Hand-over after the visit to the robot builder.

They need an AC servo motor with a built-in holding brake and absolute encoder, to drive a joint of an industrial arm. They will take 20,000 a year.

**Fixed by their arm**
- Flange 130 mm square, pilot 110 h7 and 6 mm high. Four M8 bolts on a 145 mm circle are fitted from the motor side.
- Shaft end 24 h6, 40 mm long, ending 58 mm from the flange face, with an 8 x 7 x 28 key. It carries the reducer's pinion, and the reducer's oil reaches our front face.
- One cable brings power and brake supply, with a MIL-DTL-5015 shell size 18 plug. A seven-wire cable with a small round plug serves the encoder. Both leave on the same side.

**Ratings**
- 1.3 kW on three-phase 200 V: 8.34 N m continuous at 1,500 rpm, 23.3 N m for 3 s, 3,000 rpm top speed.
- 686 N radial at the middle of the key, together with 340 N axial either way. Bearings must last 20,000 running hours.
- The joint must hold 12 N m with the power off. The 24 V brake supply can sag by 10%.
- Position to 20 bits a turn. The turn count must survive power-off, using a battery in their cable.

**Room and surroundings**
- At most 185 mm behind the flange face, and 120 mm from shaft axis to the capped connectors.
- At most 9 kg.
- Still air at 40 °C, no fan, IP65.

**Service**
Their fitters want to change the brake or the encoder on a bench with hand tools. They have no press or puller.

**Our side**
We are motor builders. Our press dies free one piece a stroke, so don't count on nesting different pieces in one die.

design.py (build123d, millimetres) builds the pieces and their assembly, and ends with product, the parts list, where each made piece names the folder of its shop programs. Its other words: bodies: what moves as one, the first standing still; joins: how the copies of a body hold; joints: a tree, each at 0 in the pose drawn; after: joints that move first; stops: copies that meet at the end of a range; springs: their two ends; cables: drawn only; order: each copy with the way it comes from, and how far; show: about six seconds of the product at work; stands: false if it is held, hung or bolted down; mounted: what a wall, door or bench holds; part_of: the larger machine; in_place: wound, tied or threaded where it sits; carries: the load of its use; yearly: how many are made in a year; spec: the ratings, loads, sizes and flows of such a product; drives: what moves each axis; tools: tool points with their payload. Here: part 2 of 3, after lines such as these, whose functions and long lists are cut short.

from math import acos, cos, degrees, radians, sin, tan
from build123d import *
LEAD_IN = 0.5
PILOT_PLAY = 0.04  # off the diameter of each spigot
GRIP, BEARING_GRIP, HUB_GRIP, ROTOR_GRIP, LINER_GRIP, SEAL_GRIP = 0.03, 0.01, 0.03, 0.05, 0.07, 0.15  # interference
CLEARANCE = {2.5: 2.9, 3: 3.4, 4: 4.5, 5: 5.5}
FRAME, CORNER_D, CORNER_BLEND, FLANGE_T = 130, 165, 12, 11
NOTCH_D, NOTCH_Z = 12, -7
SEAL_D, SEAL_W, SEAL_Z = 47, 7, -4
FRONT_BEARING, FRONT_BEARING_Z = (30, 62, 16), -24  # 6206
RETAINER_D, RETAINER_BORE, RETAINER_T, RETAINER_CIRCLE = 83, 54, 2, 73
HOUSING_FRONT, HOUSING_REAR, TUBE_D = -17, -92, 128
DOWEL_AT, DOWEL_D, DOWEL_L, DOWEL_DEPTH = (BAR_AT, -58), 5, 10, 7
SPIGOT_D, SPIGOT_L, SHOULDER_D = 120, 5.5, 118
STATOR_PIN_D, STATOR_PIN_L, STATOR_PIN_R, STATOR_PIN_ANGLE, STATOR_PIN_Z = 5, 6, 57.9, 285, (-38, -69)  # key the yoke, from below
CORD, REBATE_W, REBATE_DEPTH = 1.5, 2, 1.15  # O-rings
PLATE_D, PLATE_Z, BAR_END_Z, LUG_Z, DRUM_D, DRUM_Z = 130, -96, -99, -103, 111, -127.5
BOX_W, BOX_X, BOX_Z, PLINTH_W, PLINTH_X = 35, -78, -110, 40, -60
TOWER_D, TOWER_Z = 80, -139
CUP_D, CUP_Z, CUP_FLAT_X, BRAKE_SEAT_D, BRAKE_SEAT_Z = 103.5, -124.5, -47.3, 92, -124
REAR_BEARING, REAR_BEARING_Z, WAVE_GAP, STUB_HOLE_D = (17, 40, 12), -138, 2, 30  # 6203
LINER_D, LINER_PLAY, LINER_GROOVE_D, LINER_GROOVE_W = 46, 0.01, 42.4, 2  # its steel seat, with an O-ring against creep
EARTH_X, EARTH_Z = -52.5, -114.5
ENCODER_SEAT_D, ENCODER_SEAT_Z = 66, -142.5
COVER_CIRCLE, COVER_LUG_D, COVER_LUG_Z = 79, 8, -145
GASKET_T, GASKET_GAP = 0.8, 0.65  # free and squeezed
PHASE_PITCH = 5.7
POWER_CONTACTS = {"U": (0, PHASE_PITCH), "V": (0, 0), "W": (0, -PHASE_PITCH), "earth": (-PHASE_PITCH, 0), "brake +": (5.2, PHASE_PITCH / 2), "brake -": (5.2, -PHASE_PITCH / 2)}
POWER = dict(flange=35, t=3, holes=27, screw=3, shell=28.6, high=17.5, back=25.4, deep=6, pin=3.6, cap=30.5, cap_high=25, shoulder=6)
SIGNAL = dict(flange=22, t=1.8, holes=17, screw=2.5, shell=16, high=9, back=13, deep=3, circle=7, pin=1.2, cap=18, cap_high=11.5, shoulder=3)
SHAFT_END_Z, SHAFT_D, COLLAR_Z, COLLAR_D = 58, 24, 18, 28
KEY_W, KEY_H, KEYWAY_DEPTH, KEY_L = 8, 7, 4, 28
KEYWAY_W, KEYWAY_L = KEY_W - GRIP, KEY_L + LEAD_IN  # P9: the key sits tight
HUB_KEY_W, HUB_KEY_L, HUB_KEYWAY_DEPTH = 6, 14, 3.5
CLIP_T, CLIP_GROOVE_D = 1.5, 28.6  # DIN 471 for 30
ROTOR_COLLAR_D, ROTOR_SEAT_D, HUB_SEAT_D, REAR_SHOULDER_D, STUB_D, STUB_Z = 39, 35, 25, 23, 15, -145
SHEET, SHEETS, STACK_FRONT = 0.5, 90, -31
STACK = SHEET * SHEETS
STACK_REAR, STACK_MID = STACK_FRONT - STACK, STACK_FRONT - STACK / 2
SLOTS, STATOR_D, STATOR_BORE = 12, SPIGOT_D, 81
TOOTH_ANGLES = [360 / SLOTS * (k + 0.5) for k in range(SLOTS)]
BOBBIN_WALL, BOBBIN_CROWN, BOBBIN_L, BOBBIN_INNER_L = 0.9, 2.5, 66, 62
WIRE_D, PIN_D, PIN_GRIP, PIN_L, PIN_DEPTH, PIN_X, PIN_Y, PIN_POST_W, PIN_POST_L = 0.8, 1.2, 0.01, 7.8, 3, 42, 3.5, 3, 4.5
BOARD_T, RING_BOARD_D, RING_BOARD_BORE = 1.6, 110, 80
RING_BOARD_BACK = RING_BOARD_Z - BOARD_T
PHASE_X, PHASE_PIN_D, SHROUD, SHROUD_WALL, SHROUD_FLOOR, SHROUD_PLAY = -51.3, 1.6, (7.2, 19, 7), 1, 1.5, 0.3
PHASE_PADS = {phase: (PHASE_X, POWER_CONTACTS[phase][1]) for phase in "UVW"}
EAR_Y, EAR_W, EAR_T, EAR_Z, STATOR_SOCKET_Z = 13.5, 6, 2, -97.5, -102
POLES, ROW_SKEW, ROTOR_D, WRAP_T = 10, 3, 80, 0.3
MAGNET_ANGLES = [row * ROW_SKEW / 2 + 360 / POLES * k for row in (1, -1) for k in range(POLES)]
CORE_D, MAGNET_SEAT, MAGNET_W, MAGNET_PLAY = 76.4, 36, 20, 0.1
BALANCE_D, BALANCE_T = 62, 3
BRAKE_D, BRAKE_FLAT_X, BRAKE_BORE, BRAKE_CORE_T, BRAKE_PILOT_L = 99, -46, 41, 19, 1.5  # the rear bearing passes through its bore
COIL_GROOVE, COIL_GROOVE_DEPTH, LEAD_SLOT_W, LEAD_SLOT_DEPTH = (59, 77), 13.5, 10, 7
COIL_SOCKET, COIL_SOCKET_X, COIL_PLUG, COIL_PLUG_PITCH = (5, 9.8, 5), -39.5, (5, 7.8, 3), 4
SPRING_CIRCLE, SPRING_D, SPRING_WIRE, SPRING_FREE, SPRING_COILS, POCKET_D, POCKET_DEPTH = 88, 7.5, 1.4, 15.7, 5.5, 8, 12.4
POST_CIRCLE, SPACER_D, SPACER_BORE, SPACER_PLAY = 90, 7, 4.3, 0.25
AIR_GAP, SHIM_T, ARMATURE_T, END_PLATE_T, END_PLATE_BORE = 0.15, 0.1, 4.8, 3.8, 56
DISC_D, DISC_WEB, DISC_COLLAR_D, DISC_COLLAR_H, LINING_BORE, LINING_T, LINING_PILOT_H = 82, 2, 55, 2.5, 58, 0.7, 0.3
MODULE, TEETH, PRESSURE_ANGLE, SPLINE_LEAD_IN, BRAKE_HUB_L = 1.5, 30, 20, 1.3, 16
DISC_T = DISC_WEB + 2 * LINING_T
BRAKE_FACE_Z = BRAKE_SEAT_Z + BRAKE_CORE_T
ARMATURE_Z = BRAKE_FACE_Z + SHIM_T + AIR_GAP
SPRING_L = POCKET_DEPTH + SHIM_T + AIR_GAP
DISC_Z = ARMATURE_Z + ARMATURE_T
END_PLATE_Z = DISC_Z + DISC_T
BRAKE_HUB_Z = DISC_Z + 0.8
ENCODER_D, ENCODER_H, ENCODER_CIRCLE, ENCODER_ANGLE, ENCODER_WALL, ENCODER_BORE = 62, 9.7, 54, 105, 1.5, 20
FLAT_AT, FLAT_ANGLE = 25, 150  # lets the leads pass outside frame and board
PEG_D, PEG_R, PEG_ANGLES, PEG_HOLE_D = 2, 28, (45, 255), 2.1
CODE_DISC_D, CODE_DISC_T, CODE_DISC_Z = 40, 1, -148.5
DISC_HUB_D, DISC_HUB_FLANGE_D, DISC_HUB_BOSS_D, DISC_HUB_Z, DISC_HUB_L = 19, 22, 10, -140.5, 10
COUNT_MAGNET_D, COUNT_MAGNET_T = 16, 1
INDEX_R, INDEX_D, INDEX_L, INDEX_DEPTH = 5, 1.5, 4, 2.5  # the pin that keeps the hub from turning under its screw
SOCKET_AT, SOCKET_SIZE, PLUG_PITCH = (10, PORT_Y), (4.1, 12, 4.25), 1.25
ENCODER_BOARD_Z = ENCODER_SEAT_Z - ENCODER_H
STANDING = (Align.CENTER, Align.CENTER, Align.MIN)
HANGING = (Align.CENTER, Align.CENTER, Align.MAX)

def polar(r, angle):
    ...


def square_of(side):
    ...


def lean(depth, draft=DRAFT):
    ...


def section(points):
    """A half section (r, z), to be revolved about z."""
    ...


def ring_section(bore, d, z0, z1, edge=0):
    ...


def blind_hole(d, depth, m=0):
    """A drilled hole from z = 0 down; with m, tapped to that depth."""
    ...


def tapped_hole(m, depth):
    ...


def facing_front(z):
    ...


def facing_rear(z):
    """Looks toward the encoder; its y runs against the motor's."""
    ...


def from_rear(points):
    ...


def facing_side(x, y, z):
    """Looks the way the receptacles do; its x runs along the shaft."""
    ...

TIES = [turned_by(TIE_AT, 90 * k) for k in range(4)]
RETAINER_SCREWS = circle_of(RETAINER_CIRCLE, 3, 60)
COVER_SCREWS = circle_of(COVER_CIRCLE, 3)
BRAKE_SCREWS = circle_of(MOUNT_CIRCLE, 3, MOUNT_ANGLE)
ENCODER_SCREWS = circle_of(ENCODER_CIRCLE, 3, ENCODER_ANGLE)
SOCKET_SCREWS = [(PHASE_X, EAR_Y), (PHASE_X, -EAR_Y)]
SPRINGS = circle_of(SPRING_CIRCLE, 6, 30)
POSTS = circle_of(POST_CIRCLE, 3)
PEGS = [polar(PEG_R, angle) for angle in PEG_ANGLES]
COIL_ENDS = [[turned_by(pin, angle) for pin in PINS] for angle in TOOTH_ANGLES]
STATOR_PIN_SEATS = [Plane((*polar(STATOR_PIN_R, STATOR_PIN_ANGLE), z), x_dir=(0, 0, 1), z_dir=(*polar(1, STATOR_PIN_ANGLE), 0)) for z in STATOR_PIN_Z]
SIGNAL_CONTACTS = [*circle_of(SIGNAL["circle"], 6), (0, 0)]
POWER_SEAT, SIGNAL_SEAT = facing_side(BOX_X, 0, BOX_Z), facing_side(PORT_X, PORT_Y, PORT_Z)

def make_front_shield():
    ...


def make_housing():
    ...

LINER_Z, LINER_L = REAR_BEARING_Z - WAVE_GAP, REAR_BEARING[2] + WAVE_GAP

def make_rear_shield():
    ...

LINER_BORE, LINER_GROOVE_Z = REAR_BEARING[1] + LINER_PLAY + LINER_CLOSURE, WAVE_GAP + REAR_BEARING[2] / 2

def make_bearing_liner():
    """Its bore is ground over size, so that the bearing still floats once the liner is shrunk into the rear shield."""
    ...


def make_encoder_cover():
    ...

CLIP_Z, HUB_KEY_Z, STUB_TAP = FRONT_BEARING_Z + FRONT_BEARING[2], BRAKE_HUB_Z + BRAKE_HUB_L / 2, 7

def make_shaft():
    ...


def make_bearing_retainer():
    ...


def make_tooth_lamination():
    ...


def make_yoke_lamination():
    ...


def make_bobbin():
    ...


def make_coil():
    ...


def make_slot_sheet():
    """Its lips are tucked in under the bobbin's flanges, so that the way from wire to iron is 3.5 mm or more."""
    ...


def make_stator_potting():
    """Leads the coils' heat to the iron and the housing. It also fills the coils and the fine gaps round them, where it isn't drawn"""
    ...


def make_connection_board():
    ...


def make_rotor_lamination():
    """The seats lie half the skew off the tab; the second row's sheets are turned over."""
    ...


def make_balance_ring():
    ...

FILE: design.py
def make_magnet():
    with BuildPart() as magnet:
        with BuildSketch():
            with Locations((MAGNET_SEAT, 0)):
                Rectangle(5, MAGNET_W, align=(Align.MIN, Align.CENTER))
            Circle(ROTOR_D / 2 - WRAP_T, mode=Mode.INTERSECT)
        extrude(amount=STACK / 2)
    return magnet.part


# Brake: springs clamp the disc, the coil pulls the armature off it

BRAKE_PILOT_R, POST_TAP, MOUNT_TAP, SPACER_L = (LINER_D - PILOT_PLAY) / 2, 11, 7.5, AIR_GAP + ARMATURE_T + DISC_T


def make_brake_core():
    r, bore, t = BRAKE_D / 2, BRAKE_BORE / 2, BRAKE_CORE_T
    with BuildPart() as core:
        revolve(section([(bore + LEAD_IN, -BRAKE_PILOT_L), (BRAKE_PILOT_R - LEAD_IN, -BRAKE_PILOT_L), (BRAKE_PILOT_R, LEAD_IN - BRAKE_PILOT_L), (BRAKE_PILOT_R, 0), (r - LEAD_IN, 0), (r, LEAD_IN),
                         (r, t - LEAD_IN), (r - LEAD_IN, t), (bore + LEAD_IN, t), (bore, t - LEAD_IN), (bore, LEAD_IN - BRAKE_PILOT_L)]), Axis.Z)
        revolve(ring_section(*COIL_GROOVE, t - COIL_GROOVE_DEPTH, t), Axis.Z, mode=Mode.SUBTRACT)
        with Locations(facing_side(BRAKE_FLAT_X, 0, t / 2)):
            Box(2 * t, BRAKE_D, 10, align=STANDING, mode=Mode.SUBTRACT)
        with Locations(facing_front(t)):
            with Locations(*SPRINGS):
                Hole(POCKET_D / 2, POCKET_DEPTH)
            with Locations(*POSTS):
                add(tapped_hole(4, POST_TAP), mode=Mode.SUBTRACT)
            # the coil's leads and socket drop into this slot
            with Locations((-sum(COIL_GROOVE) / 4, 0)):
                Box(r, LEAD_SLOT_W, LEAD_SLOT_DEPTH, align=(Align.MAX, Align.CENTER, Align.MAX), mode=Mode.SUBTRACT)
        with Locations(facing_rear(0)), Locations(*from_rear(BRAKE_SCREWS)):
            add(tapped_hole(4, MOUNT_TAP), mode=Mode.SUBTRACT)
    return core.part


def make_brake_plate(bore, thickness, notch):
    """Armature, end plate and shim: the core's outline, notched at the three posts."""
    with BuildPart() as plate:
        with BuildSketch():
            Circle(BRAKE_D / 2)
            Circle(bore / 2, mode=Mode.SUBTRACT)
            with Locations((BRAKE_FLAT_X, 0)):
                Rectangle(10, BRAKE_D, align=(Align.MAX, Align.CENTER), mode=Mode.SUBTRACT)
            with PolarLocations(POST_CIRCLE / 2 + 5, len(POSTS)):
                SlotCenterToCenter(10, notch, mode=Mode.SUBTRACT)
        extrude(amount=thickness)
    return plate.part


def make_brake_armature():
    return make_brake_plate(BRAKE_BORE, ARMATURE_T, SPACER_D + SPACER_PLAY)


def make_brake_end_plate():
    return make_brake_plate(END_PLATE_BORE, END_PLATE_T, CLEARANCE[4])


def make_brake_shim():
    """Keeps the armature off the core; the spacers clamp it, and the springs pass through it."""
    with BuildPart() as shim:
        add(make_brake_plate(BRAKE_BORE + 2 * LEAD_IN, SHIM_T, CLEARANCE[4]))
        with Locations(*SPRINGS):
            Hole(POCKET_D / 2)
    return shim.part


def make_brake_spacer():
    with BuildPart() as spacer:
        Cylinder(SPACER_D / 2, SPACER_L, align=STANDING)
        chamfer(spacer.edges().filter_by(GeomType.CIRCLE), 0.2)
        Hole(SPACER_BORE / 2)
    return spacer.part


def spline_outline(below, above, play=0):
    """Involute teeth from so many modules below the pitch circle to so many above it."""
    pitch_r = MODULE * TEETH / 2
    base_r, root_r, tip_r = pitch_r * cos(radians(PRESSURE_ANGLE)), pitch_r - below * MODULE, pitch_r + above * MODULE

    def half_tooth(r):
        roll = acos(min(base_r / r, 1))
        return 90 / TEETH + degrees(play / 2 / pitch_r + tan(radians(PRESSURE_ANGLE)) - radians(PRESSURE_ANGLE) - tan(roll) + roll)

    with BuildSketch() as sketch:
        with BuildLine():
            for k in range(TEETH):
                middle, flank = 360 / TEETH * k, (root_r, pitch_r, tip_r)
                up, down = ([polar(r, middle + side * half_tooth(r)) for r in flank] for side in (-1, 1))
                ThreePointArc(*up)
                Line(up[-1], down[-1])
                ThreePointArc(*down[::-1])
                Line(down[0], polar(root_r, middle + 360 / TEETH - half_tooth(root_r)))
        make_face()
    return sketch.sketch


HUB_KEYWAY_TO, HUB_TIP_R, HUB_NOSE_R = HUB_SEAT_D / 2 + 2.8, MODULE * (TEETH + 2) / 2, MODULE * (TEETH - 2.6) / 2


def make_brake_hub():
    """The teeth are bevelled over their whole depth at the end that enters the disc."""
    bore, tip, length = HUB_SEAT_D / 2, HUB_TIP_R + 0.05, BRAKE_HUB_L
    with BuildPart() as hub:
        extrude(spline_outline(1.25, 1), length)
        revolve(section([(bore + LEAD_IN, 0), (HUB_NOSE_R, 0), (tip, SPLINE_LEAD_IN), (tip, length - LEAD_IN), (tip - LEAD_IN, length), (bore + LEAD_IN, length), (bore, length - LEAD_IN), (bore, LEAD_IN)]), Axis.Z, mode=Mode.INTERSECT)
        Box(HUB_KEYWAY_TO, HUB_KEY_W, length, align=(Align.MIN, Align.CENTER, Align.MIN), mode=Mode.SUBTRACT)
    return hub.part


LINING_PILOT_R = LINING_BORE / 2 - 0.1


def make_friction_disc(stock=0):
    """Carries a lining on each face, centred on a low step; stock is left on both faces. The collar centres it in the end plate."""
    collar_r, top, low, high = DISC_COLLAR_D / 2, DISC_T + DISC_COLLAR_H, LINING_T, DISC_T - LINING_T
    pilot_r = LINING_PILOT_R + stock
    with BuildPart() as disc:
        revolve(section([(0, low - LINING_PILOT_H), (pilot_r, low - LINING_PILOT_H), (pilot_r, low - stock), (DISC_D / 2, low - stock), (DISC_D / 2, high + stock), (pilot_r, high + stock),
                         (pilot_r, high + LINING_PILOT_H), (collar_r, high + LINING_PILOT_H), (collar_r - 0.1, top), (HUB_TIP_R + 0.5, top), (HUB_NOSE_R, top - SPLINE_LEAD_IN), (0, top - SPLINE_LEAD_IN)]), Axis.Z)
        extrude(spline_outline(0.85, 1.15, 0.2), top, mode=Mode.SUBTRACT)
    return disc.part


# Encoder: two reflective read heads on the board face the disc from 1.8 mm


def encoder_outline(z=0, inset=0):
    with BuildSketch(facing_front(z)) as sketch:
        Circle(ENCODER_D / 2 - inset)
        with PolarLocations(FLAT_AT - inset, 1, FLAT_ANGLE):
            Rectangle(10, 50, align=(Align.MIN, Align.CENTER), mode=Mode.SUBTRACT)
    return sketch.sketch


def make_encoder_frame():
    """A closed cup: its wall keeps the leads off the disc, and its collar runs close round the hub."""
    wall, slope, bore, pilot = ENCODER_WALL, lean(ENCODER_H, 1), ENCODER_BORE / 2, STUB_HOLE_D / 2
    with BuildPart() as frame:
        extrude(encoder_outline(), -ENCODER_H, taper=1)
        extrude(encoder_outline(-ENCODER_H, wall + slope), ENCODER_H - wall, taper=1, mode=Mode.SUBTRACT)
        revolve(section([(pilot - 1.3, 0), (pilot - 1.2, 1.5), (pilot - 0.4, 1.5), (pilot - 0.05, 1.1), (pilot - 0.05, 0)]), Axis.Z)
        revolve(section([(0, -wall), (bore + 1.3, -wall), (bore + 1.2, -wall - 1.9), (0, -wall - 1.9)]), Axis.Z)
        revolve(section([(0, 0), (bore, 0), (bore + 0.06, -wall - 1.9), (0, -wall - 1.9)]), Axis.Z, mode=Mode.SUBTRACT)
        with Locations(facing_front(-ENCODER_H)):
            with Locations(*ENCODER_SCREWS):
                Cone(3.3, 3.3 + slope, ENCODER_H, align=STANDING)
                Cone(CLEARANCE[3] / 2 + slope, CLEARANCE[3] / 2, ENCODER_H, align=STANDING, mode=Mode.SUBTRACT)
            # two pegs place the board, and with it the read heads
            with Locations(*PEGS):
                Cone(1.7, 1.7 + slope, ENCODER_H, align=STANDING)
                Cylinder(PEG_D / 2, BOARD_T + 0.4, align=HANGING)
        chamfer(frame.edges().group_by(Axis.Z)[0], 0.4)
    return frame.part


DISC_HUB_BORE, DISC_HUB_WEB, DISC_HUB_SINK_D, DISC_SEAT = DISC_HUB_Z - STUB_Z, 2.5, 6, DISC_HUB_Z - CODE_DISC_Z
INDEX_HOLE = (INDEX_D + 0.3, INDEX_L - INDEX_DEPTH + 0.3)


def make_disc_hub():
    r, flange, boss, bore = DISC_HUB_D / 2, DISC_HUB_FLANGE_D / 2, DISC_HUB_BOSS_D / 2 - 0.02, STUB_D / 2
    with BuildPart() as hub:
        revolve(section([(0, 0), (r - 0.3, 0), (r, 0.3), (r, DISC_SEAT - 2), (flange, DISC_SEAT - 2), (flange, DISC_SEAT), (boss, DISC_SEAT), (boss, DISC_HUB_L - 0.3), (boss - 0.3, DISC_HUB_L), (0, DISC_HUB_L)]), Axis.Z)
        revolve(section([(0, 0), (bore + 0.3, 0), (bore, 0.3), (bore, DISC_HUB_BORE), (0, DISC_HUB_BORE)]), Axis.Z, mode=Mode.SUBTRACT)
        with Locations((0, 0, DISC_HUB_L)):
            CounterBoreHole(CLEARANCE[3] / 2, DISC_HUB_SINK_D / 2, DISC_HUB_L - DISC_HUB_BORE - DISC_HUB_WEB)
        with Locations(facing_rear(DISC_HUB_BORE)), Locations((INDEX_R, 0)):
            add(blind_hole(*INDEX_HOLE), mode=Mode.SUBTRACT)
    return hub.part


def make_encoder_board():
    with BuildPart() as board:
        extrude(encoder_outline(), BOARD_T)
        with Locations(*ENCODER_SCREWS):
            Hole(1.6)
        with Locations(*PEGS):
            Hole(PEG_HOLE_D / 2)
    return board.part


# Bought parts


def make_shaft_key():
    with BuildPart() as key:
        with BuildSketch():
            SlotOverall(2 * KEYWAY_L, KEY_W)
            with Locations((-LEAD_IN, 0)):
                Rectangle(2 * KEY_L, 2 * KEY_W, align=(Align.MIN, Align.CENTER), mode=Mode.SUBTRACT)
        extrude(amount=KEY_H)
        chamfer(key.edges().group_by(Axis.Z)[-1], 0.3)
    return key.part


def shank(d, length):
    return [(0, -length), (0.38 * d, -length), (d / 2, 0.12 * d - length), (d / 2, 0)]


def make_cap_screw(d, length):
    head, key = {3: (5.5, 2.5), 4: (7, 3), 5: (8.5, 4)}[d]
    with BuildPart() as screw:
        revolve(section([*shank(d, length), (head / 2, 0), (head / 2, 0.9 * d), (head / 2 - 0.08 * d, d), (0, d)]), Axis.Z)
        with BuildSketch(facing_front(d)):
            RegularPolygon(key / 2, 6, major_radius=False)
        extrude(amount=-0.55 * d, mode=Mode.SUBTRACT)
    return screw.part


def make_button_screw(d, length):
    head, high, key = {4: (7.6, 2.2, 2.5)}[d]
    with BuildPart() as screw:
        revolve(section([*shank(d, length), (head / 2, 0), (head / 2, 0.35), (0.33 * head, high, 2), (0, high)]), Axis.Z)
        with BuildSketch(facing_front(high)):
            RegularPolygon(key / 2, 6, major_radius=False)
        extrude(amount=-0.6 * high, mode=Mode.SUBTRACT)
    return screw.part


def make_pan_screw(d, length):
    head, high = {2.5: (5, 2.1), 3: (5.6, 2.4), 4: (8, 3.1)}[d]
    with BuildPart() as screw:
        revolve(section([*shank(d, length), (head / 2, 0), (head / 2, high, 0.55 * high), (0, high)]), Axis.Z)
        with BuildSketch(facing_front(high)):
            Rectangle(0.5 * head, 0.2 * d)
            Rectangle(0.2 * d, 0.5 * head)
        extrude(amount=-0.55 * high, mode=Mode.SUBTRACT)
    return screw.part


def make_ring(bore, d, length, edge=0):
    with BuildPart() as ring:
        revolve(ring_section(bore, d, 0, length, edge), Axis.Z)
    return ring.part


def flange_outline(size):
    with BuildSketch() as sketch:
        RectangleRounded(size["flange"], size["flange"], (size["flange"] - size["holes"]) / 2 - 0.5)
        with Locations(*square_of(size["holes"])):
            Circle(size["screw"] / 2 + 0.1, mode=Mode.SUBTRACT)
    return sketch.sketch


def make_gasket(size):
    with BuildPart() as gasket:
        extrude(flange_outline(size), GASKET_T)
        Hole(size["back"] / 2 + 0.2)
    return gasket.part


BARREL_L = 3  # crimp barrels of the receptacles' contacts


def make_receptacle(size, contacts):
    with BuildPart() as receptacle:
        extrude(flange_outline(size), size["t"])
        r, back, high = size["shell"] / 2, size["back"] / 2, size["high"]
        revolve(section([(0, -size["deep"]), (back, -size["deep"]), (back, 0), (r, 0), (r, high - 0.8), (r - 0.8, high), (r - 2, high), (r - 2, size["t"] + 1), (0, size["t"] + 1)]), Axis.Z)
        with Locations(*contacts):
            with Locations((0, 0, -size["deep"])):
                Cylinder(size["pin"] / 2, BARREL_L, align=HANGING)
            Cylinder(size["pin"] / 3, high - 3, align=STANDING)
    return receptacle.part


def make_dust_cap(size):
    r, top, rim, outer, crown = size["shell"] / 2, size["high"], size["t"] + 0.5, size["cap"] / 2, size["cap_high"]
    grip = 0.025 * r
    with BuildPart() as cap:
        revolve(section([(r - grip, rim), (outer - 0.4, rim), (outer, crown, size["shoulder"]), (2.3, crown + 1), (2, crown + 2.2, 0.8), (0.7, crown + 2.2), (0.5, crown + 1.6), (0, crown + 1.6), (0, top), (r - 0.8, top), (r - grip, top - 0.8 + grip)]), Axis.Z)
    return cap.part


def make_hub_key():
    with BuildPart() as key:
        with BuildSketch():
            SlotOverall(HUB_KEY_L, HUB_KEY_W)
        extrude(amount=HUB_KEY_W)
    return key.part


def make_pin(d, length, edge=0.4):
    with BuildPart() as pin:
        Cylinder(d / 2, length, align=STANDING)
        chamfer(pin.edges().filter_by(GeomType.CIRCLE), edge)
    return pin.part


BALL_SHARE, RING_SHARE, BALL_PLAY = 0.3, 0.32, 0.03


def make_inner_ring(bore, d, width):
    with BuildPart() as ring:
        revolve(ring_section(bore, bore + RING_SHARE * (d - bore), 0, width, 0.3), Axis.Z)
        with Locations((0, 0, width / 2)):
            Torus((bore + d) / 4, BALL_SHARE * (d - bore) / 2 + BALL_PLAY, mode=Mode.SUBTRACT)
    return ring.part


def make_outer_ring(bore, d, width):
    """Its seals, and its balls as one ring in the inner raceway, are drawn as part of it"""
    with BuildPart() as ring:
        revolve(ring_section(bore + RING_SHARE * (d - bore) + 0.6, d, 0, width, 0.3), Axis.Z)
        with Locations((0, 0, width / 2)):
            Torus((bore + d) / 4, BALL_SHARE * (d - bore) / 2)
    return ring.part


def make_shaft_seal():
    """Its sealing lip and spring face the reducer's oil, behind the steel cap of its case; the dust lip faces the bearing."""
    r, lip, w = (SEAL_D + SEAL_GRIP) / 2, COLLAR_D / 2, SEAL_W
    with BuildPart() as seal:
        revolve(section([(lip + 2.5, 0), (r - 0.5, 0), (r, 0.5), (r, w), (lip + 1.8, w), (lip + 1.8, w - 0.6), (r - 1.8, w - 0.6), (r - 1.8, 2), (lip + 2.5, 2), (lip + 2.5, w - 1.2),
                         (lip + 1, w - 1.2), (lip - 0.1, w - 2.2), (lip + 1, 2.5), (lip, 0.6), (lip + 2, 0.6)]), Axis.Z)
    return seal.part


def make_o_ring(bore):
    with BuildPart() as ring:
        Torus((bore + CORD) / 2, CORD / 2)
    return ring.part


def make_circlip():
    r = CLIP_GROOVE_D / 2
    with BuildPart() as clip:
        with BuildSketch():
            with Locations((-0.8, 0)):
                Circle(r + 2.7)
            with Locations((r + 2.3, 3.2), (r + 2.3, -3.2)):
                Circle(2.4)
                Circle(1, mode=Mode.SUBTRACT)
            Circle(r, mode=Mode.SUBTRACT)
            Rectangle(25, 2, align=(Align.MIN, Align.CENTER), mode=Mode.SUBTRACT)
        extrude(amount=CLIP_T)
    return clip.part


def make_wave_washer():
    """Three waves; it is squeezed by 1.5, but drawn only 0.15 into each seat"""
    t, proud = 0.5, 0.15
    swing = (WAVE_GAP - t) / 2 + proud
    with BuildPart() as washer:
        rims = [Edge.make_spline([(*polar(r, a), (WAVE_GAP - t) / 2 + swing * cos(radians(3 * a))) for a in range(0, 360, 15)], periodic=True) for r in (16.5, 19.5)]
        add(Solid.extrude(Face.make_surface_from_curves(*rims), (0, 0, t)))
    return washer.part


TERMINAL_T, TERMINAL_L = 0.8, 9.5


def make_earth_terminal():
    with BuildPart() as terminal:
        with BuildSketch():
            Circle(4)
            Rectangle(TERMINAL_L, 3, align=(Align.MAX, Align.CENTER))
            Circle(2.15, mode=Mode.SUBTRACT)
        extrude(amount=TERMINAL_T)
        with BuildSketch(facing_side(-5, 0, TERMINAL_T / 2)):
            Circle(2)
        extrude(amount=TERMINAL_L - 5)
    return terminal.part


PHASE_PINS = [(0, y) for _, y in PHASE_PADS.values()]


def shroud_outline(z, inset):
    """One corner is cut off, as a key."""
    with BuildSketch(facing_front(z)) as sketch:
        Rectangle(SHROUD[0] - 2 * inset, SHROUD[1] - 2 * inset)
        chamfer(sketch.vertices().sort_by_distance((*SHROUD[:2], 0))[0], 2.5 - inset * tan(radians(30)))
    return sketch.sketch


def make_stator_plug():
    with BuildPart() as plug:
        extrude(shroud_outline(0, 0), SHROUD[2])
        extrude(shroud_outline(SHROUD_FLOOR, SHROUD_WALL), SHROUD[2], mode=Mode.SUBTRACT)
        extrude(shroud_outline(SHROUD[2], SHROUD_WALL - 0.6), -0.6, taper=45, mode=Mode.SUBTRACT)
        with Locations(facing_front(-BOARD_T - 0.3)), Locations(*PHASE_PINS):
            add(make_pin(PHASE_PIN_D, BOARD_T + SHROUD[2] - 0.5))
    return plug.part


def make_stator_socket():
    """Drawn in the plug's frame; its contacts float in their cavities."""
    nose, ear, back = SHROUD_FLOOR + SHROUD_PLAY, RING_BOARD_BACK - EAR_Z, RING_BOARD_BACK - STATOR_SOCKET_Z
    with BuildPart() as socket:
        extrude(shroud_outline(nose, SHROUD_WALL + SHROUD_PLAY), ear - nose)
        chamfer(socket.edges().group_by(Axis.Z)[0], LEAD_IN)
        with BuildSketch(facing_front(ear)):
            Rectangle(EAR_W, SHROUD[1] - 2 * SHROUD_WALL)
        extrude(amount=back - ear)
        with BuildSketch(facing_front(ear)):
            SlotCenterToCenter(2 * EAR_Y, EAR_W, rotation=90)
            with Locations((0, EAR_Y), (0, -EAR_Y)):
                Circle(CLEARANCE[3] / 2, mode=Mode.SUBTRACT)
        extrude(amount=-EAR_T)
        with Locations(*PHASE_PINS):
            Cylinder(PHASE_PIN_D / 2, SHROUD[2], align=STANDING, mode=Mode.SUBTRACT)
    return socket.part


def make_brake_plug(grip=GRIP):
    """Drawn in its socket's frame; it enters from -x, and a rib keys it."""
    with BuildPart() as plug:
        with Locations((-1.5, 0, 1)):
            Box(COIL_PLUG[0], COIL_PLUG[1] + 2 * grip, COIL_PLUG[2], align=(Align.MAX, Align.CENTER, Align.MIN))
            Box(COIL_PLUG[0], 2, COIL_SOCKET[2] - 1, align=(Align.MAX, Align.CENTER, Align.MIN))
    return plug.part


def make_brake_socket():
    with BuildPart() as socket:
        Box(*COIL_SOCKET, align=(Align.MAX, Align.CENTER, Align.MIN))
        add(make_brake_plug(0), mode=Mode.SUBTRACT)
    return socket.part


PLUG_SIZE = (5.5, 10, 3)


def make_board_socket():
    """Side entry, open toward -x, with a key that takes the plug one way only."""
    with BuildPart() as socket:
        Box(*SOCKET_SIZE, align=STANDING)
        with Locations((SOCKET_SIZE[0] / 2 - 1, 0, 0.6)):
            Box(*PLUG_SIZE, align=(Align.MAX, Align.CENTER, Align.MIN), mode=Mode.SUBTRACT)
            Box(PLUG_SIZE[0], 3, SOCKET_SIZE[2], align=(Align.MAX, Align.CENTER, Align.MIN), mode=Mode.SUBTRACT)
    return socket.part


def make_board_plug():
    with BuildPart() as plug:
        with Locations((SOCKET_SIZE[0] / 2 - 1, 0, 0.6)):
            Box(PLUG_SIZE[0], PLUG_SIZE[1] + 2 * GRIP, PLUG_SIZE[2], align=(Align.MAX, Align.CENTER, Align.MIN))
            Box(PLUG_SIZE[0], 3, SOCKET_SIZE[2] - 0.6, align=(Align.MAX, Align.CENTER, Align.MIN))
    return plug.part


MOTOR = Plane((0, 0, FRAME / 2), x_dir=(0, 1, 0), z_dir=(1, 0, 0)).location


def front(z, point=(0, 0), turn=0):
    """A place in the motor, with the piece's z toward the shaft end."""
    return MOTOR * Pos(*point, z) * Rot(0, 0, turn)


def rear(z, point=(0, 0), turn=0):
    """A place in the motor, with the piece's z toward the encoder."""
    return front(z, point, turn) * Rot(180, 0, 0)


def side(seat, z=0, point=(0, 0)):
    return MOTOR * seat.location * Pos(*point, z)


TIE_WASHER_T, SEAL_WASHER_T, LOCK_WASHER_T = 1, 1, 0.5
COIL_SOCKET_Z = BRAKE_FACE_Z - LEAD_SLOT_DEPTH
BRAKE_COIL_L = COIL_GROOVE_DEPTH - 0.7
ENCODER_BOARD_BACK = ENCODER_BOARD_Z - BOARD_T
SHEET_PLACES = [STACK_FRONT - SHEET * (k + 1) for k in range(SHEETS)]

if __name__ == "__main__":
    tooth_lamination, yoke_lamination, rotor_lamination = make_tooth_lamination(), make_yoke_lamination(), make_rotor_lamination()
    bobbin, coil, slot_sheet, magnet, balance_ring = make_bobbin(), make_coil(), make_slot_sheet(), make_magnet(), make_balance_ring()
    spring, spacer = make_ring(SPRING_D - 2 * SPRING_WIRE, SPRING_D, SPRING_L), make_brake_spacer()
    tie_screw, tie_washer, dowel, o_ring = make_cap_screw(5, 25), make_ring(5.3, 10, TIE_WASHER_T), make_pin(DOWEL_D, DOWEL_L), make_o_ring(SPIGOT_D)
    retainer_screw, brake_screw, plate_screw, encoder_screw = make_pan_screw(4, 10), make_button_screw(4, 10), make_button_screw(4, 20), make_pan_screw(3, 16)
    stator_pin, coil_pin, socket_screw = make_pin(STATOR_PIN_D, STATOR_PIN_L), make_pin(PIN_D, PIN_L, 0.3), make_pan_screw(3, 8)
    lining, seal_washer = make_ring(LINING_BORE, DISC_D, LINING_T), make_ring(4.1, 7, SEAL_WASHER_T)
    box_screw, port_screw, cover_screw = make_pan_screw(3, 10), make_pan_screw(2.5, 6), make_cap_screw(3, 12)
    assembly = Compound(children=[
        MOTOR * make_front_shield(),  # Front shield-1
        MOTOR * make_housing(),  # Housing-1
        MOTOR * make_rear_shield(),  # Rear shield-1
        MOTOR * make_encoder_cover(),  # Encoder cover-1
        *[place * tie_washer for place in [front(NOTCH_Z, p) for p in TIES] + [rear(LUG_Z, p) for p in TIES]],  # Tie washer
        *[place * tie_screw for place in [front(NOTCH_Z + TIE_WASHER_T, p) for p in TIES] + [rear(LUG_Z - TIE_WASHER_T, p) for p in TIES]],  # Tie screw
        *[place * dowel for place in (front(HOUSING_FRONT - DOWEL_DEPTH, DOWEL_AT), rear(HOUSING_REAR + DOWEL_DEPTH, DOWEL_AT))],  # Dowel
        *[front(z) * o_ring for z in (HOUSING_FRONT - REBATE_DEPTH / 2, HOUSING_REAR + REBATE_DEPTH / 2)],  # Housing O-ring
        front(TOWER_Z - REBATE_DEPTH / 2) * make_o_ring(ENCODER_SEAT_D),  # Cover O-ring-1
        *[rear(COVER_LUG_Z, p) * cover_screw for p in COVER_SCREWS],  # Cover screw
        MOTOR * make_shaft(),  # Shaft-1
        side(facing_side(KEYWAY_DEPTH - SHAFT_D / 2, 0, SHAFT_END_Z)) * make_shaft_key(),  # Shaft key-1
        front(SEAL_Z) * make_shaft_seal(),  # Shaft seal-1
        front(CLIP_Z) * make_circlip(),  # Circlip-1
        front(FRONT_BEARING_Z) * make_inner_ring(*FRONT_BEARING),  # Front bearing inner ring-1
        front(FRONT_BEARING_Z) * make_outer_ring(*FRONT_BEARING),  # Front bearing outer ring-1
        front(FRONT_BEARING_Z - RETAINER_T) * make_bearing_retainer(),  # Bearing retainer-1
        *[rear(FRONT_BEARING_Z - RETAINER_T, p) * retainer_screw for p in RETAINER_SCREWS],  # Retainer screw
        front(REAR_BEARING_Z) * make_inner_ring(*REAR_BEARING),  # Rear bearing inner ring-1
        front(REAR_BEARING_Z) * make_outer_ring(*REAR_BEARING),  # Rear bearing outer ring-1
        front(LINER_Z) * make_wave_washer(),  # Wave washer-1
        front(LINER_Z) * make_bearing_liner(),  # Bearing liner-1
        front(LINER_Z + LINER_GROOVE_Z) * make_o_ring(REAR_BEARING[1]),  # Liner O-ring-1
        *[side(seat) * stator_pin for seat in STATOR_PIN_SEATS],  # Stator pin
        *[front(z) * tooth_lamination for z in SHEET_PLACES],  # Tooth lamination
        *[front(z) * yoke_lamination for z in SHEET_PLACES],  # Yoke lamination
        *[front(STACK_MID, turn=angle) * bobbin for angle in TOOTH_ANGLES],  # Bobbin
        *[front(STACK_MID, turn=angle) * coil for angle in TOOTH_ANGLES],  # Stator coil
        *[rear(STACK_MID - BOBBIN_INNER_L / 2 + PIN_DEPTH, p) * coil_pin for ends in COIL_ENDS for p in ends],  # Coil pin
        *[place(STACK_MID, turn=angle) * slot_sheet for angle in TOOTH_ANGLES for place in (front, rear)],  # Slot sheet
        MOTOR * make_stator_potting(),  # Stator potting-1
        front(RING_BOARD_BACK) * make_connection_board(),  # Connection board-1
        rear(RING_BOARD_BACK, (PHASE_X, 0)) * make_stator_plug(),  # Stator plug-1
        rear(RING_BOARD_BACK, (PHASE_X, 0)) * make_stator_socket(),  # Stator socket-1
        *[front(EAR_Z + EAR_T, p) * socket_screw for p in SOCKET_SCREWS],  # Socket screw
        *[(front(z) if z >= STACK_MID else rear(z + SHEET)) * rotor_lamination for z in SHEET_PLACES],  # Rotor lamination
        *[front(z) * balance_ring for z in (STACK_FRONT, STACK_REAR - BALANCE_T)],  # Balance ring
        *[front(STACK_MID if k < POLES else STACK_REAR, turn=angle) * magnet for k, angle in enumerate(MAGNET_ANGLES)],  # Rotor magnet
        front(STACK_REAR) * make_ring(ROTOR_D - 2 * WRAP_T, ROTOR_D, STACK),  # Rotor wrap-1
        side(facing_side(HUB_KEYWAY_DEPTH - HUB_SEAT_D / 2, 0, HUB_KEY_Z)) * make_hub_key(),  # Hub key-1
        front(BRAKE_HUB_Z, turn=180) * make_brake_hub(),  # Brake hub-1
        front(BRAKE_SEAT_Z) * make_brake_core(),  # Brake core-1
        front(BRAKE_FACE_Z - COIL_GROOVE_DEPTH) * make_ring(COIL_GROOVE[0] + 0.2, COIL_GROOVE[1] - 0.2, BRAKE_COIL_L, LEAD_IN),  # Brake coil-1
        *[front(BRAKE_FACE_Z - POCKET_DEPTH, p) * spring for p in SPRINGS],  # Brake spring
        front(COIL_SOCKET_Z, (COIL_SOCKET_X, 0)) * make_brake_socket(),  # Brake socket-1

        front(COIL_SOCKET_Z, (COIL_SOCKET_X, 0)) * make_brake_plug(),  # Brake plug-1
        front(BRAKE_FACE_Z) * make_brake_shim(),  # Brake shim-1
        front(ARMATURE_Z) * make_brake_armature(),  # Brake armature-1
        front(DISC_Z) * make_friction_disc(),  # Friction disc-1
        *[front(z) * lining for z in (DISC_Z, END_PLATE_Z - LINING_T)],  # Brake lining
        front(END_PLATE_Z) * make_brake_end_plate(),  # Brake end plate-1
        *[front(BRAKE_FACE_Z + SHIM_T, p) * spacer for p in POSTS],  # Brake spacer
        *[rear(DRUM_Z, p) * seal_washer for p in BRAKE_SCREWS],  # Sealing washer
        *[rear(DRUM_Z - SEAL_WASHER_T, p) * brake_screw for p in BRAKE_SCREWS],  # Brake screw
        *[front(END_PLATE_Z + END_PLATE_T, p) * plate_screw for p in POSTS],  # End plate screw
        front(EARTH_Z, (EARTH_X, 0)) * make_earth_terminal(),  # Earth terminal-1
        front(EARTH_Z + TERMINAL_T, (EARTH_X, 0)) * make_ring(4.3, 8, LOCK_WASHER_T),  # Earth lock washer-1
        front(EARTH_Z + TERMINAL_T + LOCK_WASHER_T, (EARTH_X, 0)) * make_button_screw(4, 8),  # Earth screw-1
        front(ENCODER_SEAT_Z) * make_encoder_frame(),  # Encoder frame-1
        rear(STUB_Z + INDEX_DEPTH, (INDEX_R, 0)) * make_ring(0.8, INDEX_D + 0.06, INDEX_L, 0.15),  # Index pin-1
        rear(DISC_HUB_Z) * make_disc_hub(),  # Disc hub-1
        rear(CODE_DISC_Z) * make_ring(DISC_HUB_BOSS_D, CODE_DISC_D, CODE_DISC_T),  # Code disc-1
        rear(CODE_DISC_Z - CODE_DISC_T) * make_ring(DISC_HUB_BOSS_D, COUNT_MAGNET_D, COUNT_MAGNET_T),  # Counting magnet-1
        rear(STUB_Z - DISC_HUB_WEB) * make_cap_screw(3, 8),  # Disc hub screw-1
        front(ENCODER_BOARD_BACK) * make_encoder_board(),  # Encoder board-1
        *[rear(ENCODER_BOARD_BACK, p) * encoder_screw for p in ENCODER_SCREWS],  # Encoder screw
        rear(ENCODER_BOARD_BACK, SOCKET_AT, 180) * make_board_socket(),  # Board socket-1
        rear(ENCODER_BOARD_BACK, SOCKET_AT, 180) * make_board_plug(),  # Board plug-1
        side(POWER_SEAT) * make_gasket(POWER),  # Power gasket-1
        side(POWER_SEAT, GASKET_GAP) * make_receptacle(POWER, POWER_CONTACTS.values()),  # Power receptacle-1
        side(POWER_SEAT, GASKET_GAP) * make_dust_cap(POWER),  # Power dust cap-1
        *[side(POWER_SEAT, GASKET_GAP + POWER["t"], p) * box_screw for p in square_of(POWER["holes"])],  # Power receptacle screw
        side(SIGNAL_SEAT) * make_gasket(SIGNAL),  # Encoder gasket-1
        side(SIGNAL_SEAT, GASKET_GAP) * make_receptacle(SIGNAL, SIGNAL_CONTACTS),  # Encoder receptacle-1
        side(SIGNAL_SEAT, GASKET_GAP) * make_dust_cap(SIGNAL),  # Encoder dust cap-1
        *[side(SIGNAL_SEAT, GASKET_GAP + SIGNAL["t"], p) * port_screw for p in square_of(SIGNAL["holes"])],  # Encoder receptacle screw
    ])


def at(x, y, z):
    """A point of the motor's frame in the product's."""
    return [z, x, y + FRAME / 2]


def way(x, y, z):
    return [z, x, y]


FORE, AFT, OUT, IN = way(0, 0, 1), way(0, 0, -1), way(-1, 0, 0), way(1, 0, 0)


def copies(name, count, first=1):
    return [f"{name}-{k}" for k in range(first, first + count)]


def put(names, source, travel):
    return {"put": [names] if isinstance(names, str) else names, "from": source, "travel": travel}


def fit_receptacle(name):
    return [put(f"{name} gasket-1", OUT, 45), put(f"{name} receptacle-1", OUT, 55), put(copies(f"{name} receptacle screw", 4), OUT, 55)]


def made(name, material, finish, **more):
    return {name: {"folder": name.lower().replace(" ", "_"), "material": material, "finish": finish, **more}}


def bought(name, what, finish=None, material=None, grams=None, **more):
    given = {"bought": what, "finish": finish, "material": material, "grams": grams, **more}
    return {name: {key: value for key, value in given.items() if value is not None}}


def wire(d, colour, *through):
    return {"d": d, "finish": f"{colour} plastic", "through": [["frame", at(*point), way(*heading)] for point, heading in through]}


def barrel(seat, size, contact):
    """The end of a contact's crimp barrel."""
    return tuple(seat.from_local_coords((*contact, GASKET_GAP - size["deep"] - BARREL_L)))


POWER_LEAD_D, BEND_R = 2.6, STATOR_SOCKET_Z - BOX_Z
TO_BOX, DOWN = (-1, 0, 0), (0, 0, -1)


def power_end(name):
    return barrel(POWER_SEAT, POWER, POWER_CONTACTS[name]), TO_BOX


def phase_lead(phase, colour):
    x, y = PHASE_PADS[phase]
    return wire(POWER_LEAD_D, colour, ((x, y, STATOR_SOCKET_Z), DOWN), ((x - BEND_R, y, BOX_Z), TO_BOX), power_end(phase))


def earth_lead():
    return wire(POWER_LEAD_D, "green", ((EARTH_X - TERMINAL_L, 0, EARTH_Z + TERMINAL_T / 2), TO_BOX), power_end("earth"))


def brake_lead(name, hand):
    """One curl in the box lets the plug reach the brake before that is lowered in."""
    x, y, z, r = -61, hand * COIL_PLUG_PITCH / 2, COIL_SOCKET_Z + COIL_SOCKET[2] / 2, 4
    curl = [((x - r * sin(radians(a)), y + hand * a / 250, z + r - r * cos(radians(a))), (-cos(radians(a)), 0, sin(radians(a)))) for a in range(0, 361, 90)]
    return wire(1.3, "yellow", ((COIL_SOCKET_X - 1.5 - COIL_PLUG[0], y, z), TO_BOX), *curl, power_end(name))


def coil_tail(hand):
    y, z = hand * COIL_PLUG_PITCH / 2, COIL_SOCKET_Z + COIL_SOCKET[2] / 2
    return wire(0.5, "yellow", ((0.2 - COIL_GROOVE[1] / 2, y, z), TO_BOX), ((COIL_SOCKET_X, y, z), TO_BOX))


def encoder_lead(pin, colour, k):
    """Folded back over the socket, so that the cover lifts far enough to be unplugged."""
    x, y, r = SOCKET_AT[0] - SOCKET_SIZE[0] / 2 + 1 + PLUG_SIZE[0], SOCKET_AT[1] - (pin - 3) * PLUG_PITCH, 2.75
    z = ENCODER_BOARD_BACK - 0.6 - PLUG_SIZE[2] / 2
    edge = (FLAT_AT - y * sin(radians(FLAT_ANGLE))) / cos(radians(FLAT_ANGLE))
    fold = ((x + 4, y, z), (1, 0, 0)), ((x + 4 + r, y, z - r), DOWN), ((x + 4, y, z - 2 * r), TO_BOX), ((edge + 10, y, z - 2 * r), TO_BOX)
    return wire(0.9, colour, ((x, y, z), (1, 0, 0)), *fold, ((edge - 1, y, z), (-0.7, 0, 0.7)), (barrel(SIGNAL_SEAT, SIGNAL, SIGNAL_CONTACTS[k]), TO_BOX))


TEETH_STACK, YOKE_STACK, ROTOR_STACK = (copies(f"{name} lamination", SHEETS) for name in ("Tooth", "Yoke", "Rotor"))
BOBBINS, COILS, SLOT_SHEETS, MAGNETS = copies("Bobbin", SLOTS), copies("Stator coil", SLOTS), copies("Slot sheet", 2 * SLOTS), copies("Rotor magnet", 2 * POLES)
COIL_PINS, LININGS = copies("Coil pin", 2 * SLOTS), copies("Brake lining", 2)
LAMINATION, CASTING = "electrical steel M400-50A", "aluminium A380"
LOCKED_SCREWS = [("Tie screw", 8, "Housing-1"), ("Retainer screw", 3, "Front shield-1"), ("Brake screw", 3, "Brake core-1"), ("End plate screw", 3, "Brake core-1"), ("Disc hub screw", 1, "Shaft-1"), ("Socket screw", 2, "Rear shield-1"),
                 ("Encoder screw", 3, "Rear shield-1"), ("Cover screw", 3, "Rear shield-1"), ("Power receptacle screw", 4, "Rear shield-1"), ("Encoder receptacle screw", 4, "Encoder cover-1")]
FRONT_BEARING_NAME = "sealed deep-groove ball bearing 6206-2RZ/C3, 30 x 62 x 16, non-contact seals and polyurea grease for 150 C"
REAR_BEARING_NAME = "sealed deep-groove ball bearing 6203-2RZ/C3, 17 x 40 x 12, non-contact seals and polyurea grease for 150 C"

product = {
    "name": "AC servo motor for a robot joint, 130 mm frame, 1.3 kW, with brake and absolute encoder",
    "yearly": 20000,
    "part_of": "industrial robot arm",
    "stands": False,
    "mounted": ["Front shield-1"],
    "pieces": {
        **made("Front shield", CASTING, "black paint"),  # its machined flange face is bright
        **made("Housing", "aluminium 6063-T6", "black paint"),
        **made("Rear shield", CASTING, "black paint"),
        **made("Encoder cover", CASTING, "black paint"),
        **made("Shaft", "alloy steel 42CrMo4", "steel"),
        **made("Bearing retainer", "steel DC01", "zinc steel"),
        **made("Bearing liner", "steel C45", "steel"),
        **made("Tooth lamination", LAMINATION, "steel"),
        **made("Yoke lamination", LAMINATION, "steel"),
        **made("Rotor lamination", LAMINATION, "steel"),
        **made("Bobbin", "PPS-GF40", "#e8dfc0 plastic"),
        **made("Slot sheet", "PET-aramid laminate", "white plastic"),  # class F
        **made("Stator potting", "cast epoxy", "black plastic"),  # mineral-filled, class F, 0.8 W/m K or more
        **made("Connection board", "FR4", "green plastic"),
        **made("Balance ring", "free-cutting steel 11SMnPb30", "steel"),
        **made("Brake hub", "steel C45", "blackened steel"),
        **made("Brake core", "mild steel S235", "zinc steel"),
        **made("Brake spring", "spring steel", "steel"),
        **made("Brake shim", "stainless steel 1.4404", "steel"),  # annealed, so that it isn't magnetic
        **made("Brake armature", "mild steel S235", "blackened steel"),
        **made("Brake end plate", "mild steel S235", "blackened steel"),
        **made("Brake spacer", "free-cutting steel 11SMnPb30", "zinc steel"),
        **made("Friction disc", "bakelite", "#8a7560 plastic"),  # a glass-filled phenolic
        **made("Encoder frame", "PBT-GF30 V0", "black plastic"),
        **made("Disc hub", "aluminium 6061-T6", "aluminium"),
        **made("Encoder board", "FR4", "green plastic"),
        # the wire and the tape are bought; the maker winds the coils and the wrap, each drawn as one solid
        **bought("Stator coil", f"enamelled copper wire {WIRE_D} mm, grade 2, class F, 62 turns, 200 V motor winding", "copper", "copper", 39),
        **bought("Brake coil", "self-bonding enamelled copper wire 0.335 mm, 790 turns, taped, 33 ohm, 24 V 17.5 W", "copper", "copper", 135),
        **bought("Brake lining", f"resin-bonded holding-brake lining {DISC_D} x {LINING_BORE} x {LINING_T}, static friction 0.4 at least to 200 C", "dark grey plastic", "friction lining", 3.7),
        **bought("Coil pin", f"tinned, barbed terminal pin {PIN_D} x {PIN_L}", "tin", "brass", 0.07),  # drawn without its barb
        **bought("Rotor magnet", "NdFeB magnet segment N42SH 20 x 22.5 x 3.7, nickel plated", "nickel", "NdFeB", 11),
        **bought("Rotor wrap", "aramid banding tape, wound on in epoxy", "#e3d9a0 plastic", "fabric", 5),  # hard once it has cured
        **bought("Front bearing inner ring", FRONT_BEARING_NAME, "steel", "bearing steel 100Cr6", 60),
        **bought("Front bearing outer ring", FRONT_BEARING_NAME, "steel", "bearing steel 100Cr6", 140),
        **bought("Rear bearing inner ring", REAR_BEARING_NAME, "steel", "bearing steel 100Cr6", 21),
        **bought("Rear bearing outer ring", REAR_BEARING_NAME, "steel", "bearing steel 100Cr6", 45),
        **bought("Wave washer", "wave spring washer for a 40 mm bearing, 39 x 33 x 0.5, 3.5 high when free", "steel", "spring steel", 1.3, flexible=True),
        **bought("Circlip", "circlip DIN 471 30 x 1.5", "blackened steel", "spring steel", 3, flexible=True),
        **bought("Shaft seal", "double-lip shaft seal DIN 3760 CS 28 x 47 x 7, FKM in a capped steel case", "steel", "rubber FKM", 14),
        **bought("Housing O-ring", f"ORING {SPIGOT_D}x{CORD}"),
        **bought("Cover O-ring", f"ORING {ENCODER_SEAT_D}x{CORD}"),
        **bought("Liner O-ring", f"ORING {REAR_BEARING[1]}x{CORD}"),
        **bought("Shaft key", "parallel key DIN 6885 AB 8 x 7 x 28", "steel", "steel C45", 11),
        **bought("Hub key", "parallel key DIN 6885 A 6 x 6 x 14", "steel", "steel C45", 4),
        **bought("Index pin", f"spring pin ISO 8752 {INDEX_D} x {INDEX_L}", "blackened steel", "spring steel", 0.05),
        **bought("Code disc", "reflective glass code disc 40 x 10 x 1, absolute track and 512 lines, read to 20 bits", "chrome", "glass", 3),
        **bought("Counting magnet", "bonded NdFeB ring magnet 16 x 10 x 1, 16 poles on its face, 150 C", "dark grey plastic", "NdFeB", 0.7),
        **bought("Board socket", "JST GH 7-way side-entry socket SM07B-GHS, 50 V 1 A", "white plastic", "PA6", 0.3),
        **bought("Board plug", "JST GH 7-way keyed plug GHR-07V, 50 V 1 A", "white plastic", "PA6", 0.2),
        **bought("Stator plug", f"keyed blind-mate power connector, board header, 3 pins at {PHASE_PITCH} mm, 600 V 30 A, 150 C", "black plastic", "PPS", 1.5),
        **bought("Stator socket", f"keyed blind-mate power connector, panel socket, 3 crimp contacts at {PHASE_PITCH} mm, 600 V 30 A, 150 C", "black plastic", "PPS", 3),
        **bought("Brake socket", "keyed 2-way coil connector, socket with solder tags, 100 V 3 A, 150 C", "white plastic", "PPS", 0.4),
        **bought("Brake plug", "keyed 2-way coil connector, latching crimp plug, 100 V 3 A, 150 C", "white plastic", "PPS", 0.3),
        **bought("Earth terminal", "crimp ring terminal M4, 2.5 mm2", "tin", "copper", 0.9),
        **bought("Power receptacle", "sealed panel connector, MIL-DTL-5015 shell 18, 500 V, four size 12 crimp pins (23 A lasting, 28 A for 3 s) and two size 16 (13 A)", "black paint", "aluminium", 32),
        **bought("Encoder receptacle", "sealed circular panel connector, 7 pins, 50 V 3 A, flange 22", "black paint", "aluminium", 7),
        **bought("Power gasket", f"flange gasket for shell size 18, {GASKET_T} thick", "black rubber", "rubber NBR", 0.5),
        **bought("Encoder gasket", f"flange gasket 22 x 22 x {GASKET_T}", "black rubber", "rubber NBR", 0.3),
        **bought("Power dust cap", "soft push-on dust cap for 28.6 mm", "black plastic", "TPE", 6),
        **bought("Encoder dust cap", "soft push-on dust cap for 16 mm", "black plastic", "TPE", 1),
        **bought("Tie screw", "ISO4762 M5x25", "zinc steel"),
        **bought("Tie washer", "ISO7089 M5"),
        **bought("Dowel", f"ISO2338 {DOWEL_D}x{DOWEL_L}"),
        **bought("Retainer screw", "ISO7045 M4x10"),
        **bought("Stator pin", f"ISO2338 {STATOR_PIN_D}x{STATOR_PIN_L}"),
        **bought("Socket screw", "ISO7045 M3x8"),
        **bought("Brake screw", "ISO7380 M4x10", "zinc steel"),
        **bought("Sealing washer", "bonded sealing washer M4, 4.1 x 7 x 1, steel with an NBR lip", "zinc steel", "steel", 0.15),
        **bought("End plate screw", "ISO7380 M4x20"),
        **bought("Earth lock washer", "toothed lock washer DIN 6798 A 4.3, 8 x 0.5", "zinc steel", "spring steel", 0.1),  # drawn flat
        **bought("Earth screw", "ISO7380 M4x8", "zinc steel"),
        **bought("Disc hub screw", "ISO4762 M3x8"),
        **bought("Encoder screw", "ISO7045 M3x16"),
        **bought("Cover screw", "ISO4762 M3x12", "zinc steel"),
        **bought("Power receptacle screw", "ISO7045 M3x10"),
        **bought("Encoder receptacle screw", "ISO7045 M2.5x6"),
    },
    "bodies": {
        "frame": ["Front shield-1"],
        "rotor": ["Shaft-1", "Shaft key-1", "Circlip-1", "Front bearing inner ring-1", "Rear bearing inner ring-1", *ROTOR_STACK, *copies("Balance ring", 2), *MAGNETS, "Rotor wrap-1",
                  "Hub key-1", "Brake hub-1", "Index pin-1", "Disc hub-1", "Code disc-1", "Counting magnet-1", "Disc hub screw-1"],
        "armature": ["Brake armature-1"],
        "disc": ["Friction disc-1", *LININGS],
    },
    "joins": [
        *[[a, b, "glue"] for stack in (TEETH_STACK, YOKE_STACK, ROTOR_STACK) for a, b in zip(stack, stack[1:])],  # the sheets' bonding varnish
        *[[name, "Housing-1", "press"] for name in [*YOKE_STACK, *copies("Dowel", 2), *copies("Stator pin", 2)]],
        *[[sheet, "Shaft-1", "press"] for sheet in [*ROTOR_STACK, *copies("Balance ring", 2)]],
        *[[a, b, "press"] for a, b in zip(TEETH_STACK, YOKE_STACK)],
        *[[bobbin_copy, TEETH_STACK[SHEETS // 2], "glue"] for bobbin_copy in BOBBINS],
        *[[a, b, "linked"] for a, b in zip(COILS, BOBBINS)],
        *[[sheet, COILS[k // 2], "glue"] for k, sheet in enumerate(SLOT_SHEETS)],
        *[[pin, other, how] for k, pin in enumerate(COIL_PINS) for other, how in ((BOBBINS[k // 2], "press"), (COILS[k // 2], "solder"), ("Connection board-1", "solder"))],
        ["Stator plug-1", "Connection board-1", "solder"],
        *[["Stator potting-1", name, "glue"] for name in ("Housing-1", *BOBBINS)],
        *[[magnet_copy, ROTOR_STACK[SHEETS // 4 + SHEETS // 2 * (k >= POLES)], "glue"] for k, magnet_copy in enumerate(MAGNETS)],
        *[["Rotor wrap-1", magnet_copy, "glue"] for magnet_copy in MAGNETS],
        *[[name, "Shaft-1", "press"] for name in ("Front bearing inner ring-1", "Rear bearing inner ring-1", "Shaft key-1", "Index pin-1")],
        ["Brake hub-1", "Shaft-1", "press"],  # with retaining compound as well
        ["Bearing liner-1", "Rear shield-1", "press"],
        ["Shaft seal-1", "Front shield-1", "press"],
        *[[name, "Brake core-1", "glue"] for name in ("Brake coil-1", "Brake socket-1")],  # potted
        ["Brake plug-1", "Brake socket-1", "press"],  # it also has a latch
        *[[name, "Friction disc-1", "glue"] for name in LININGS],  # hot bonded, then ground to the disc's thickness
        *[[screw, host, "glue"] for name, count, host in LOCKED_SCREWS for screw in copies(name, count)],  # thread locker
        ["Code disc-1", "Disc hub-1", "glue"],
        ["Counting magnet-1", "Code disc-1", "glue"],
        ["Board socket-1", "Encoder board-1", "solder"],
        ["Board plug-1", "Board socket-1", "press"],  # it also has a latch
        ["Power dust cap-1", "Power receptacle-1", "press"],
        ["Encoder dust cap-1", "Encoder receptacle-1", "press"],
    ],
    "joints": [
        {"name": "shaft", "type": "hinge", "on": "frame", "moves": "rotor", "at": at(0, 0, 0), "axis": FORE, "after": {"brake": AIR_GAP}},
        {"name": "brake", "type": "slide", "on": "frame", "moves": "armature", "at": at(0, 0, ARMATURE_Z), "axis": AFT, "range": [0, AIR_GAP]},
        {"name": "disc float", "type": "slide", "on": "rotor", "moves": "disc", "at": at(0, 0, DISC_Z), "axis": AFT, "range": [0, AIR_GAP], "after": {"brake": AIR_GAP}},
    ],
    "stops": [
        {"joint": "brake", "at": 0, "between": ["Brake armature-1", "Brake lining-1"]},
        {"joint": "brake", "at": AIR_GAP, "between": ["Brake armature-1", "Brake shim-1"]},
        {"joint": "disc float", "at": 0, "between": ["Brake lining-2", "Brake end plate-1"]},
        {"joint": "disc float", "at": AIR_GAP, "between": ["Brake lining-1", "Brake armature-1"]},
    ],
    "springs": [{"copy": name, "from": ["frame", at(*p, BRAKE_FACE_Z - POCKET_DEPTH)], "to": ["armature", at(*p, ARMATURE_Z)]} for name, p in zip(copies("Brake spring", 6), SPRINGS)],
    # Motor: 2 x 62 turns a path at 0.68 mWb give 0.86 N m/A, and 157 V between phases at 3000 rpm.
    # Brake: six springs of 96 N on two linings at radius 35.3 hold 16 N m at a friction of 0.4.
    # At 120 C and 21.6 V the coil pulls 740 N across the shim and the new gap of 0.15, and 650 N across the shim and a gap worn to 0.2.
    # The shim is its residual gap: with the current off, remanence holds about 14 N against 600 N of springs.
    "drives": [{"joint": "shaft", "by": ["Stator coil-1", "Rotor magnet-1"], "rated": 8.34, "peak": 23.3, "speed": 18000, "brake": True}],
    "tools": [{"on": "Shaft-1", "at": at(0, 0, SHAFT_END_Z - KEY_L / 2), "payload_kg": 70}],  # a motor has no payload: this is its rated radial load
    # The amplifier is in the robot's cabinet, with the fuses, the overload trip, the brake output and the stop circuit that blocks its power stage.
    # 200 V three-phase, 10.7 A rated and 28 A for 3 s: power receptacle, three leads of 2.5 mm2, stator socket and plug, connection board, twelve coils in star.
    # Earth: power receptacle, one lead of 2.5 mm2, ring terminal under its own screw on bare metal in the rear shield.
    # 24 V 0.73 A from the brake output: power receptacle, two leads, keyed plug, brake coil. Without it the springs hold the shaft.
    # 5 V 0.15 A, 3.6 V battery, RS-485 pair and shield: encoder receptacle, seven leads, keyed plug, encoder board.
    # On the board, 5 V feeds the two read heads, and 3.3 V from its regulator the controller, line driver and turn counter; the battery feeds only the counter.
    "cables": [
        phase_lead("U", "red"), phase_lead("V", "white"), phase_lead("W", "blue"), earth_lead(),
        brake_lead("brake +", 1), brake_lead("brake -", -1), coil_tail(1), coil_tail(-1),
        *[encoder_lead(pin, colour, k) for pin, (colour, k) in enumerate((("red", 1), ("black", 2), ("blue", 0), ("white", 6), ("orange", 3), ("brown", 5), ("green", 4)))],
    ],
    "order": [
        *[{"group": f"coil {k}", "steps": [
            {"put": [BOBBINS[k]]}, put(COIL_PINS[2 * k:2 * k + 2], AFT, 10), {"put": [COILS[k]], "in_place": "wound"},
            put(SLOT_SHEETS[2 * k], way(*polar(1, angle + 90), 0), 10), put(SLOT_SHEETS[2 * k + 1], way(*polar(1, angle - 90), 0), 10)]} for k, angle in enumerate(TOOTH_ANGLES)],
        # each stack is bonded into one pack before it is fitted
        *[{"group": name, "steps": [put(sheet, AFT, 5) for sheet in stack]} for name, stack in (("yoke", YOKE_STACK), ("rotor pack", ROTOR_STACK))],
        {"group": "connection board", "steps": [{"put": ["Connection board-1"]}, put("Stator plug-1", AFT, 10)]},
        # the yoke goes on at 200 C, which gives it 0.1 of play at each tooth
        {"group": "stator", "steps": [
            *[put(sheet, AFT, 5) for sheet in TEETH_STACK],
            *[put(f"@coil {k}", way(*polar(1, angle), 0), 20) for k, angle in enumerate(TOOTH_ANGLES)],
            put("@yoke", AFT, 70), put("@connection board", AFT, 10)]},
        # the stator drops into the hot housing with its notch over the two pins, which are set in sealant
        # it is potted under vacuum, front end down, on a mandrel that fills the bore and with a ring in the skirt's place, and cured at 120 C
        {"group": "housing", "steps": [
            {"put": ["Housing-1"]}, put("Dowel-1", FORE, 15), put("Dowel-2", AFT, 15), put(copies("Stator pin", 2), way(*polar(1, STATOR_PIN_ANGLE), 0), 10), put("@stator", AFT, 80),
            {"put": ["Stator potting-1"], "in_place": "poured"}]},
        {"group": "rotor", "steps": [
            {"put": ["Shaft-1"]}, put("Balance ring-1", AFT, 125), put("@rotor pack", AFT, 125), put("Balance ring-2", AFT, 80),
            *[put(name, way(*polar(1, angle), 0), 10) for name, angle in zip(MAGNETS, MAGNET_ANGLES)],
            {"put": ["Rotor wrap-1"], "in_place": "wound"}, put("Hub key-1", OUT, 40), put("Brake hub-1", AFT, 65), put("Index pin-1", AFT, 10),
            put(["Rear bearing outer ring-1", "Rear bearing inner ring-1"], AFT, 25)]},
        {"group": "lined disc", "steps": [{"put": ["Friction disc-1"]}, put(LININGS[0], AFT, 5), put(LININGS[1], FORE, 10)]},
        # the brake is screwed shut on a splined mandrel, which centres the disc; gap and torque are tested before it is fitted
        {"group": "brake", "steps": [
            {"put": ["Brake core-1"]}, put("Brake coil-1", FORE, 20), put("Brake socket-1", FORE, 15), put("Brake shim-1", FORE, 20), put(copies("Brake spring", 6), FORE, 20), put(copies("Brake spacer", 3), FORE, 10),
            put("Brake armature-1", FORE, 15), put("@lined disc", FORE, 15), put("Brake end plate-1", FORE, 10), put(copies("End plate screw", 3), FORE, 25), put("Brake plug-1", OUT, 10)]},
        {"group": "liner", "steps": [{"put": ["Bearing liner-1"]}, put("Liner O-ring-1", FORE, 10)]},
        # the receptacle comes with its leads crimped on; they are fixed while the cup is still empty
        {"group": "rear end", "steps": [
            {"put": ["Rear shield-1"]}, put("@liner", FORE, 70), put("Earth terminal-1", OUT, 35), *fit_receptacle("Power"), put("Earth lock washer-1", FORE, 40), put("Earth screw-1", FORE, 50),
            put("Stator socket-1", FORE, 30), put(copies("Socket screw", 2), FORE, 30), put("Wave washer-1", FORE, 70),
            put("@brake", FORE, 55), put(copies("Sealing washer", 3), AFT, 20), put(copies("Brake screw", 3), AFT, 30), put("Housing O-ring-2", FORE, 20)]},
        {"group": "code wheel", "steps": [{"put": ["Disc hub-1"]}, put("Code disc-1", AFT, 10), put("Counting magnet-1", AFT, 10)]},
        {"group": "encoder board", "steps": [{"put": ["Encoder board-1"]}, put("Board socket-1", AFT, 10)]},
        {"group": "cover", "steps": [{"put": ["Encoder cover-1"]}, *fit_receptacle("Encoder")]},
        {"put": ["Front shield-1"]},
        put(["Front bearing outer ring-1", "Front bearing inner ring-1"], AFT, 25), put("Bearing retainer-1", AFT, 10), put(copies("Retainer screw", 3), AFT, 20),
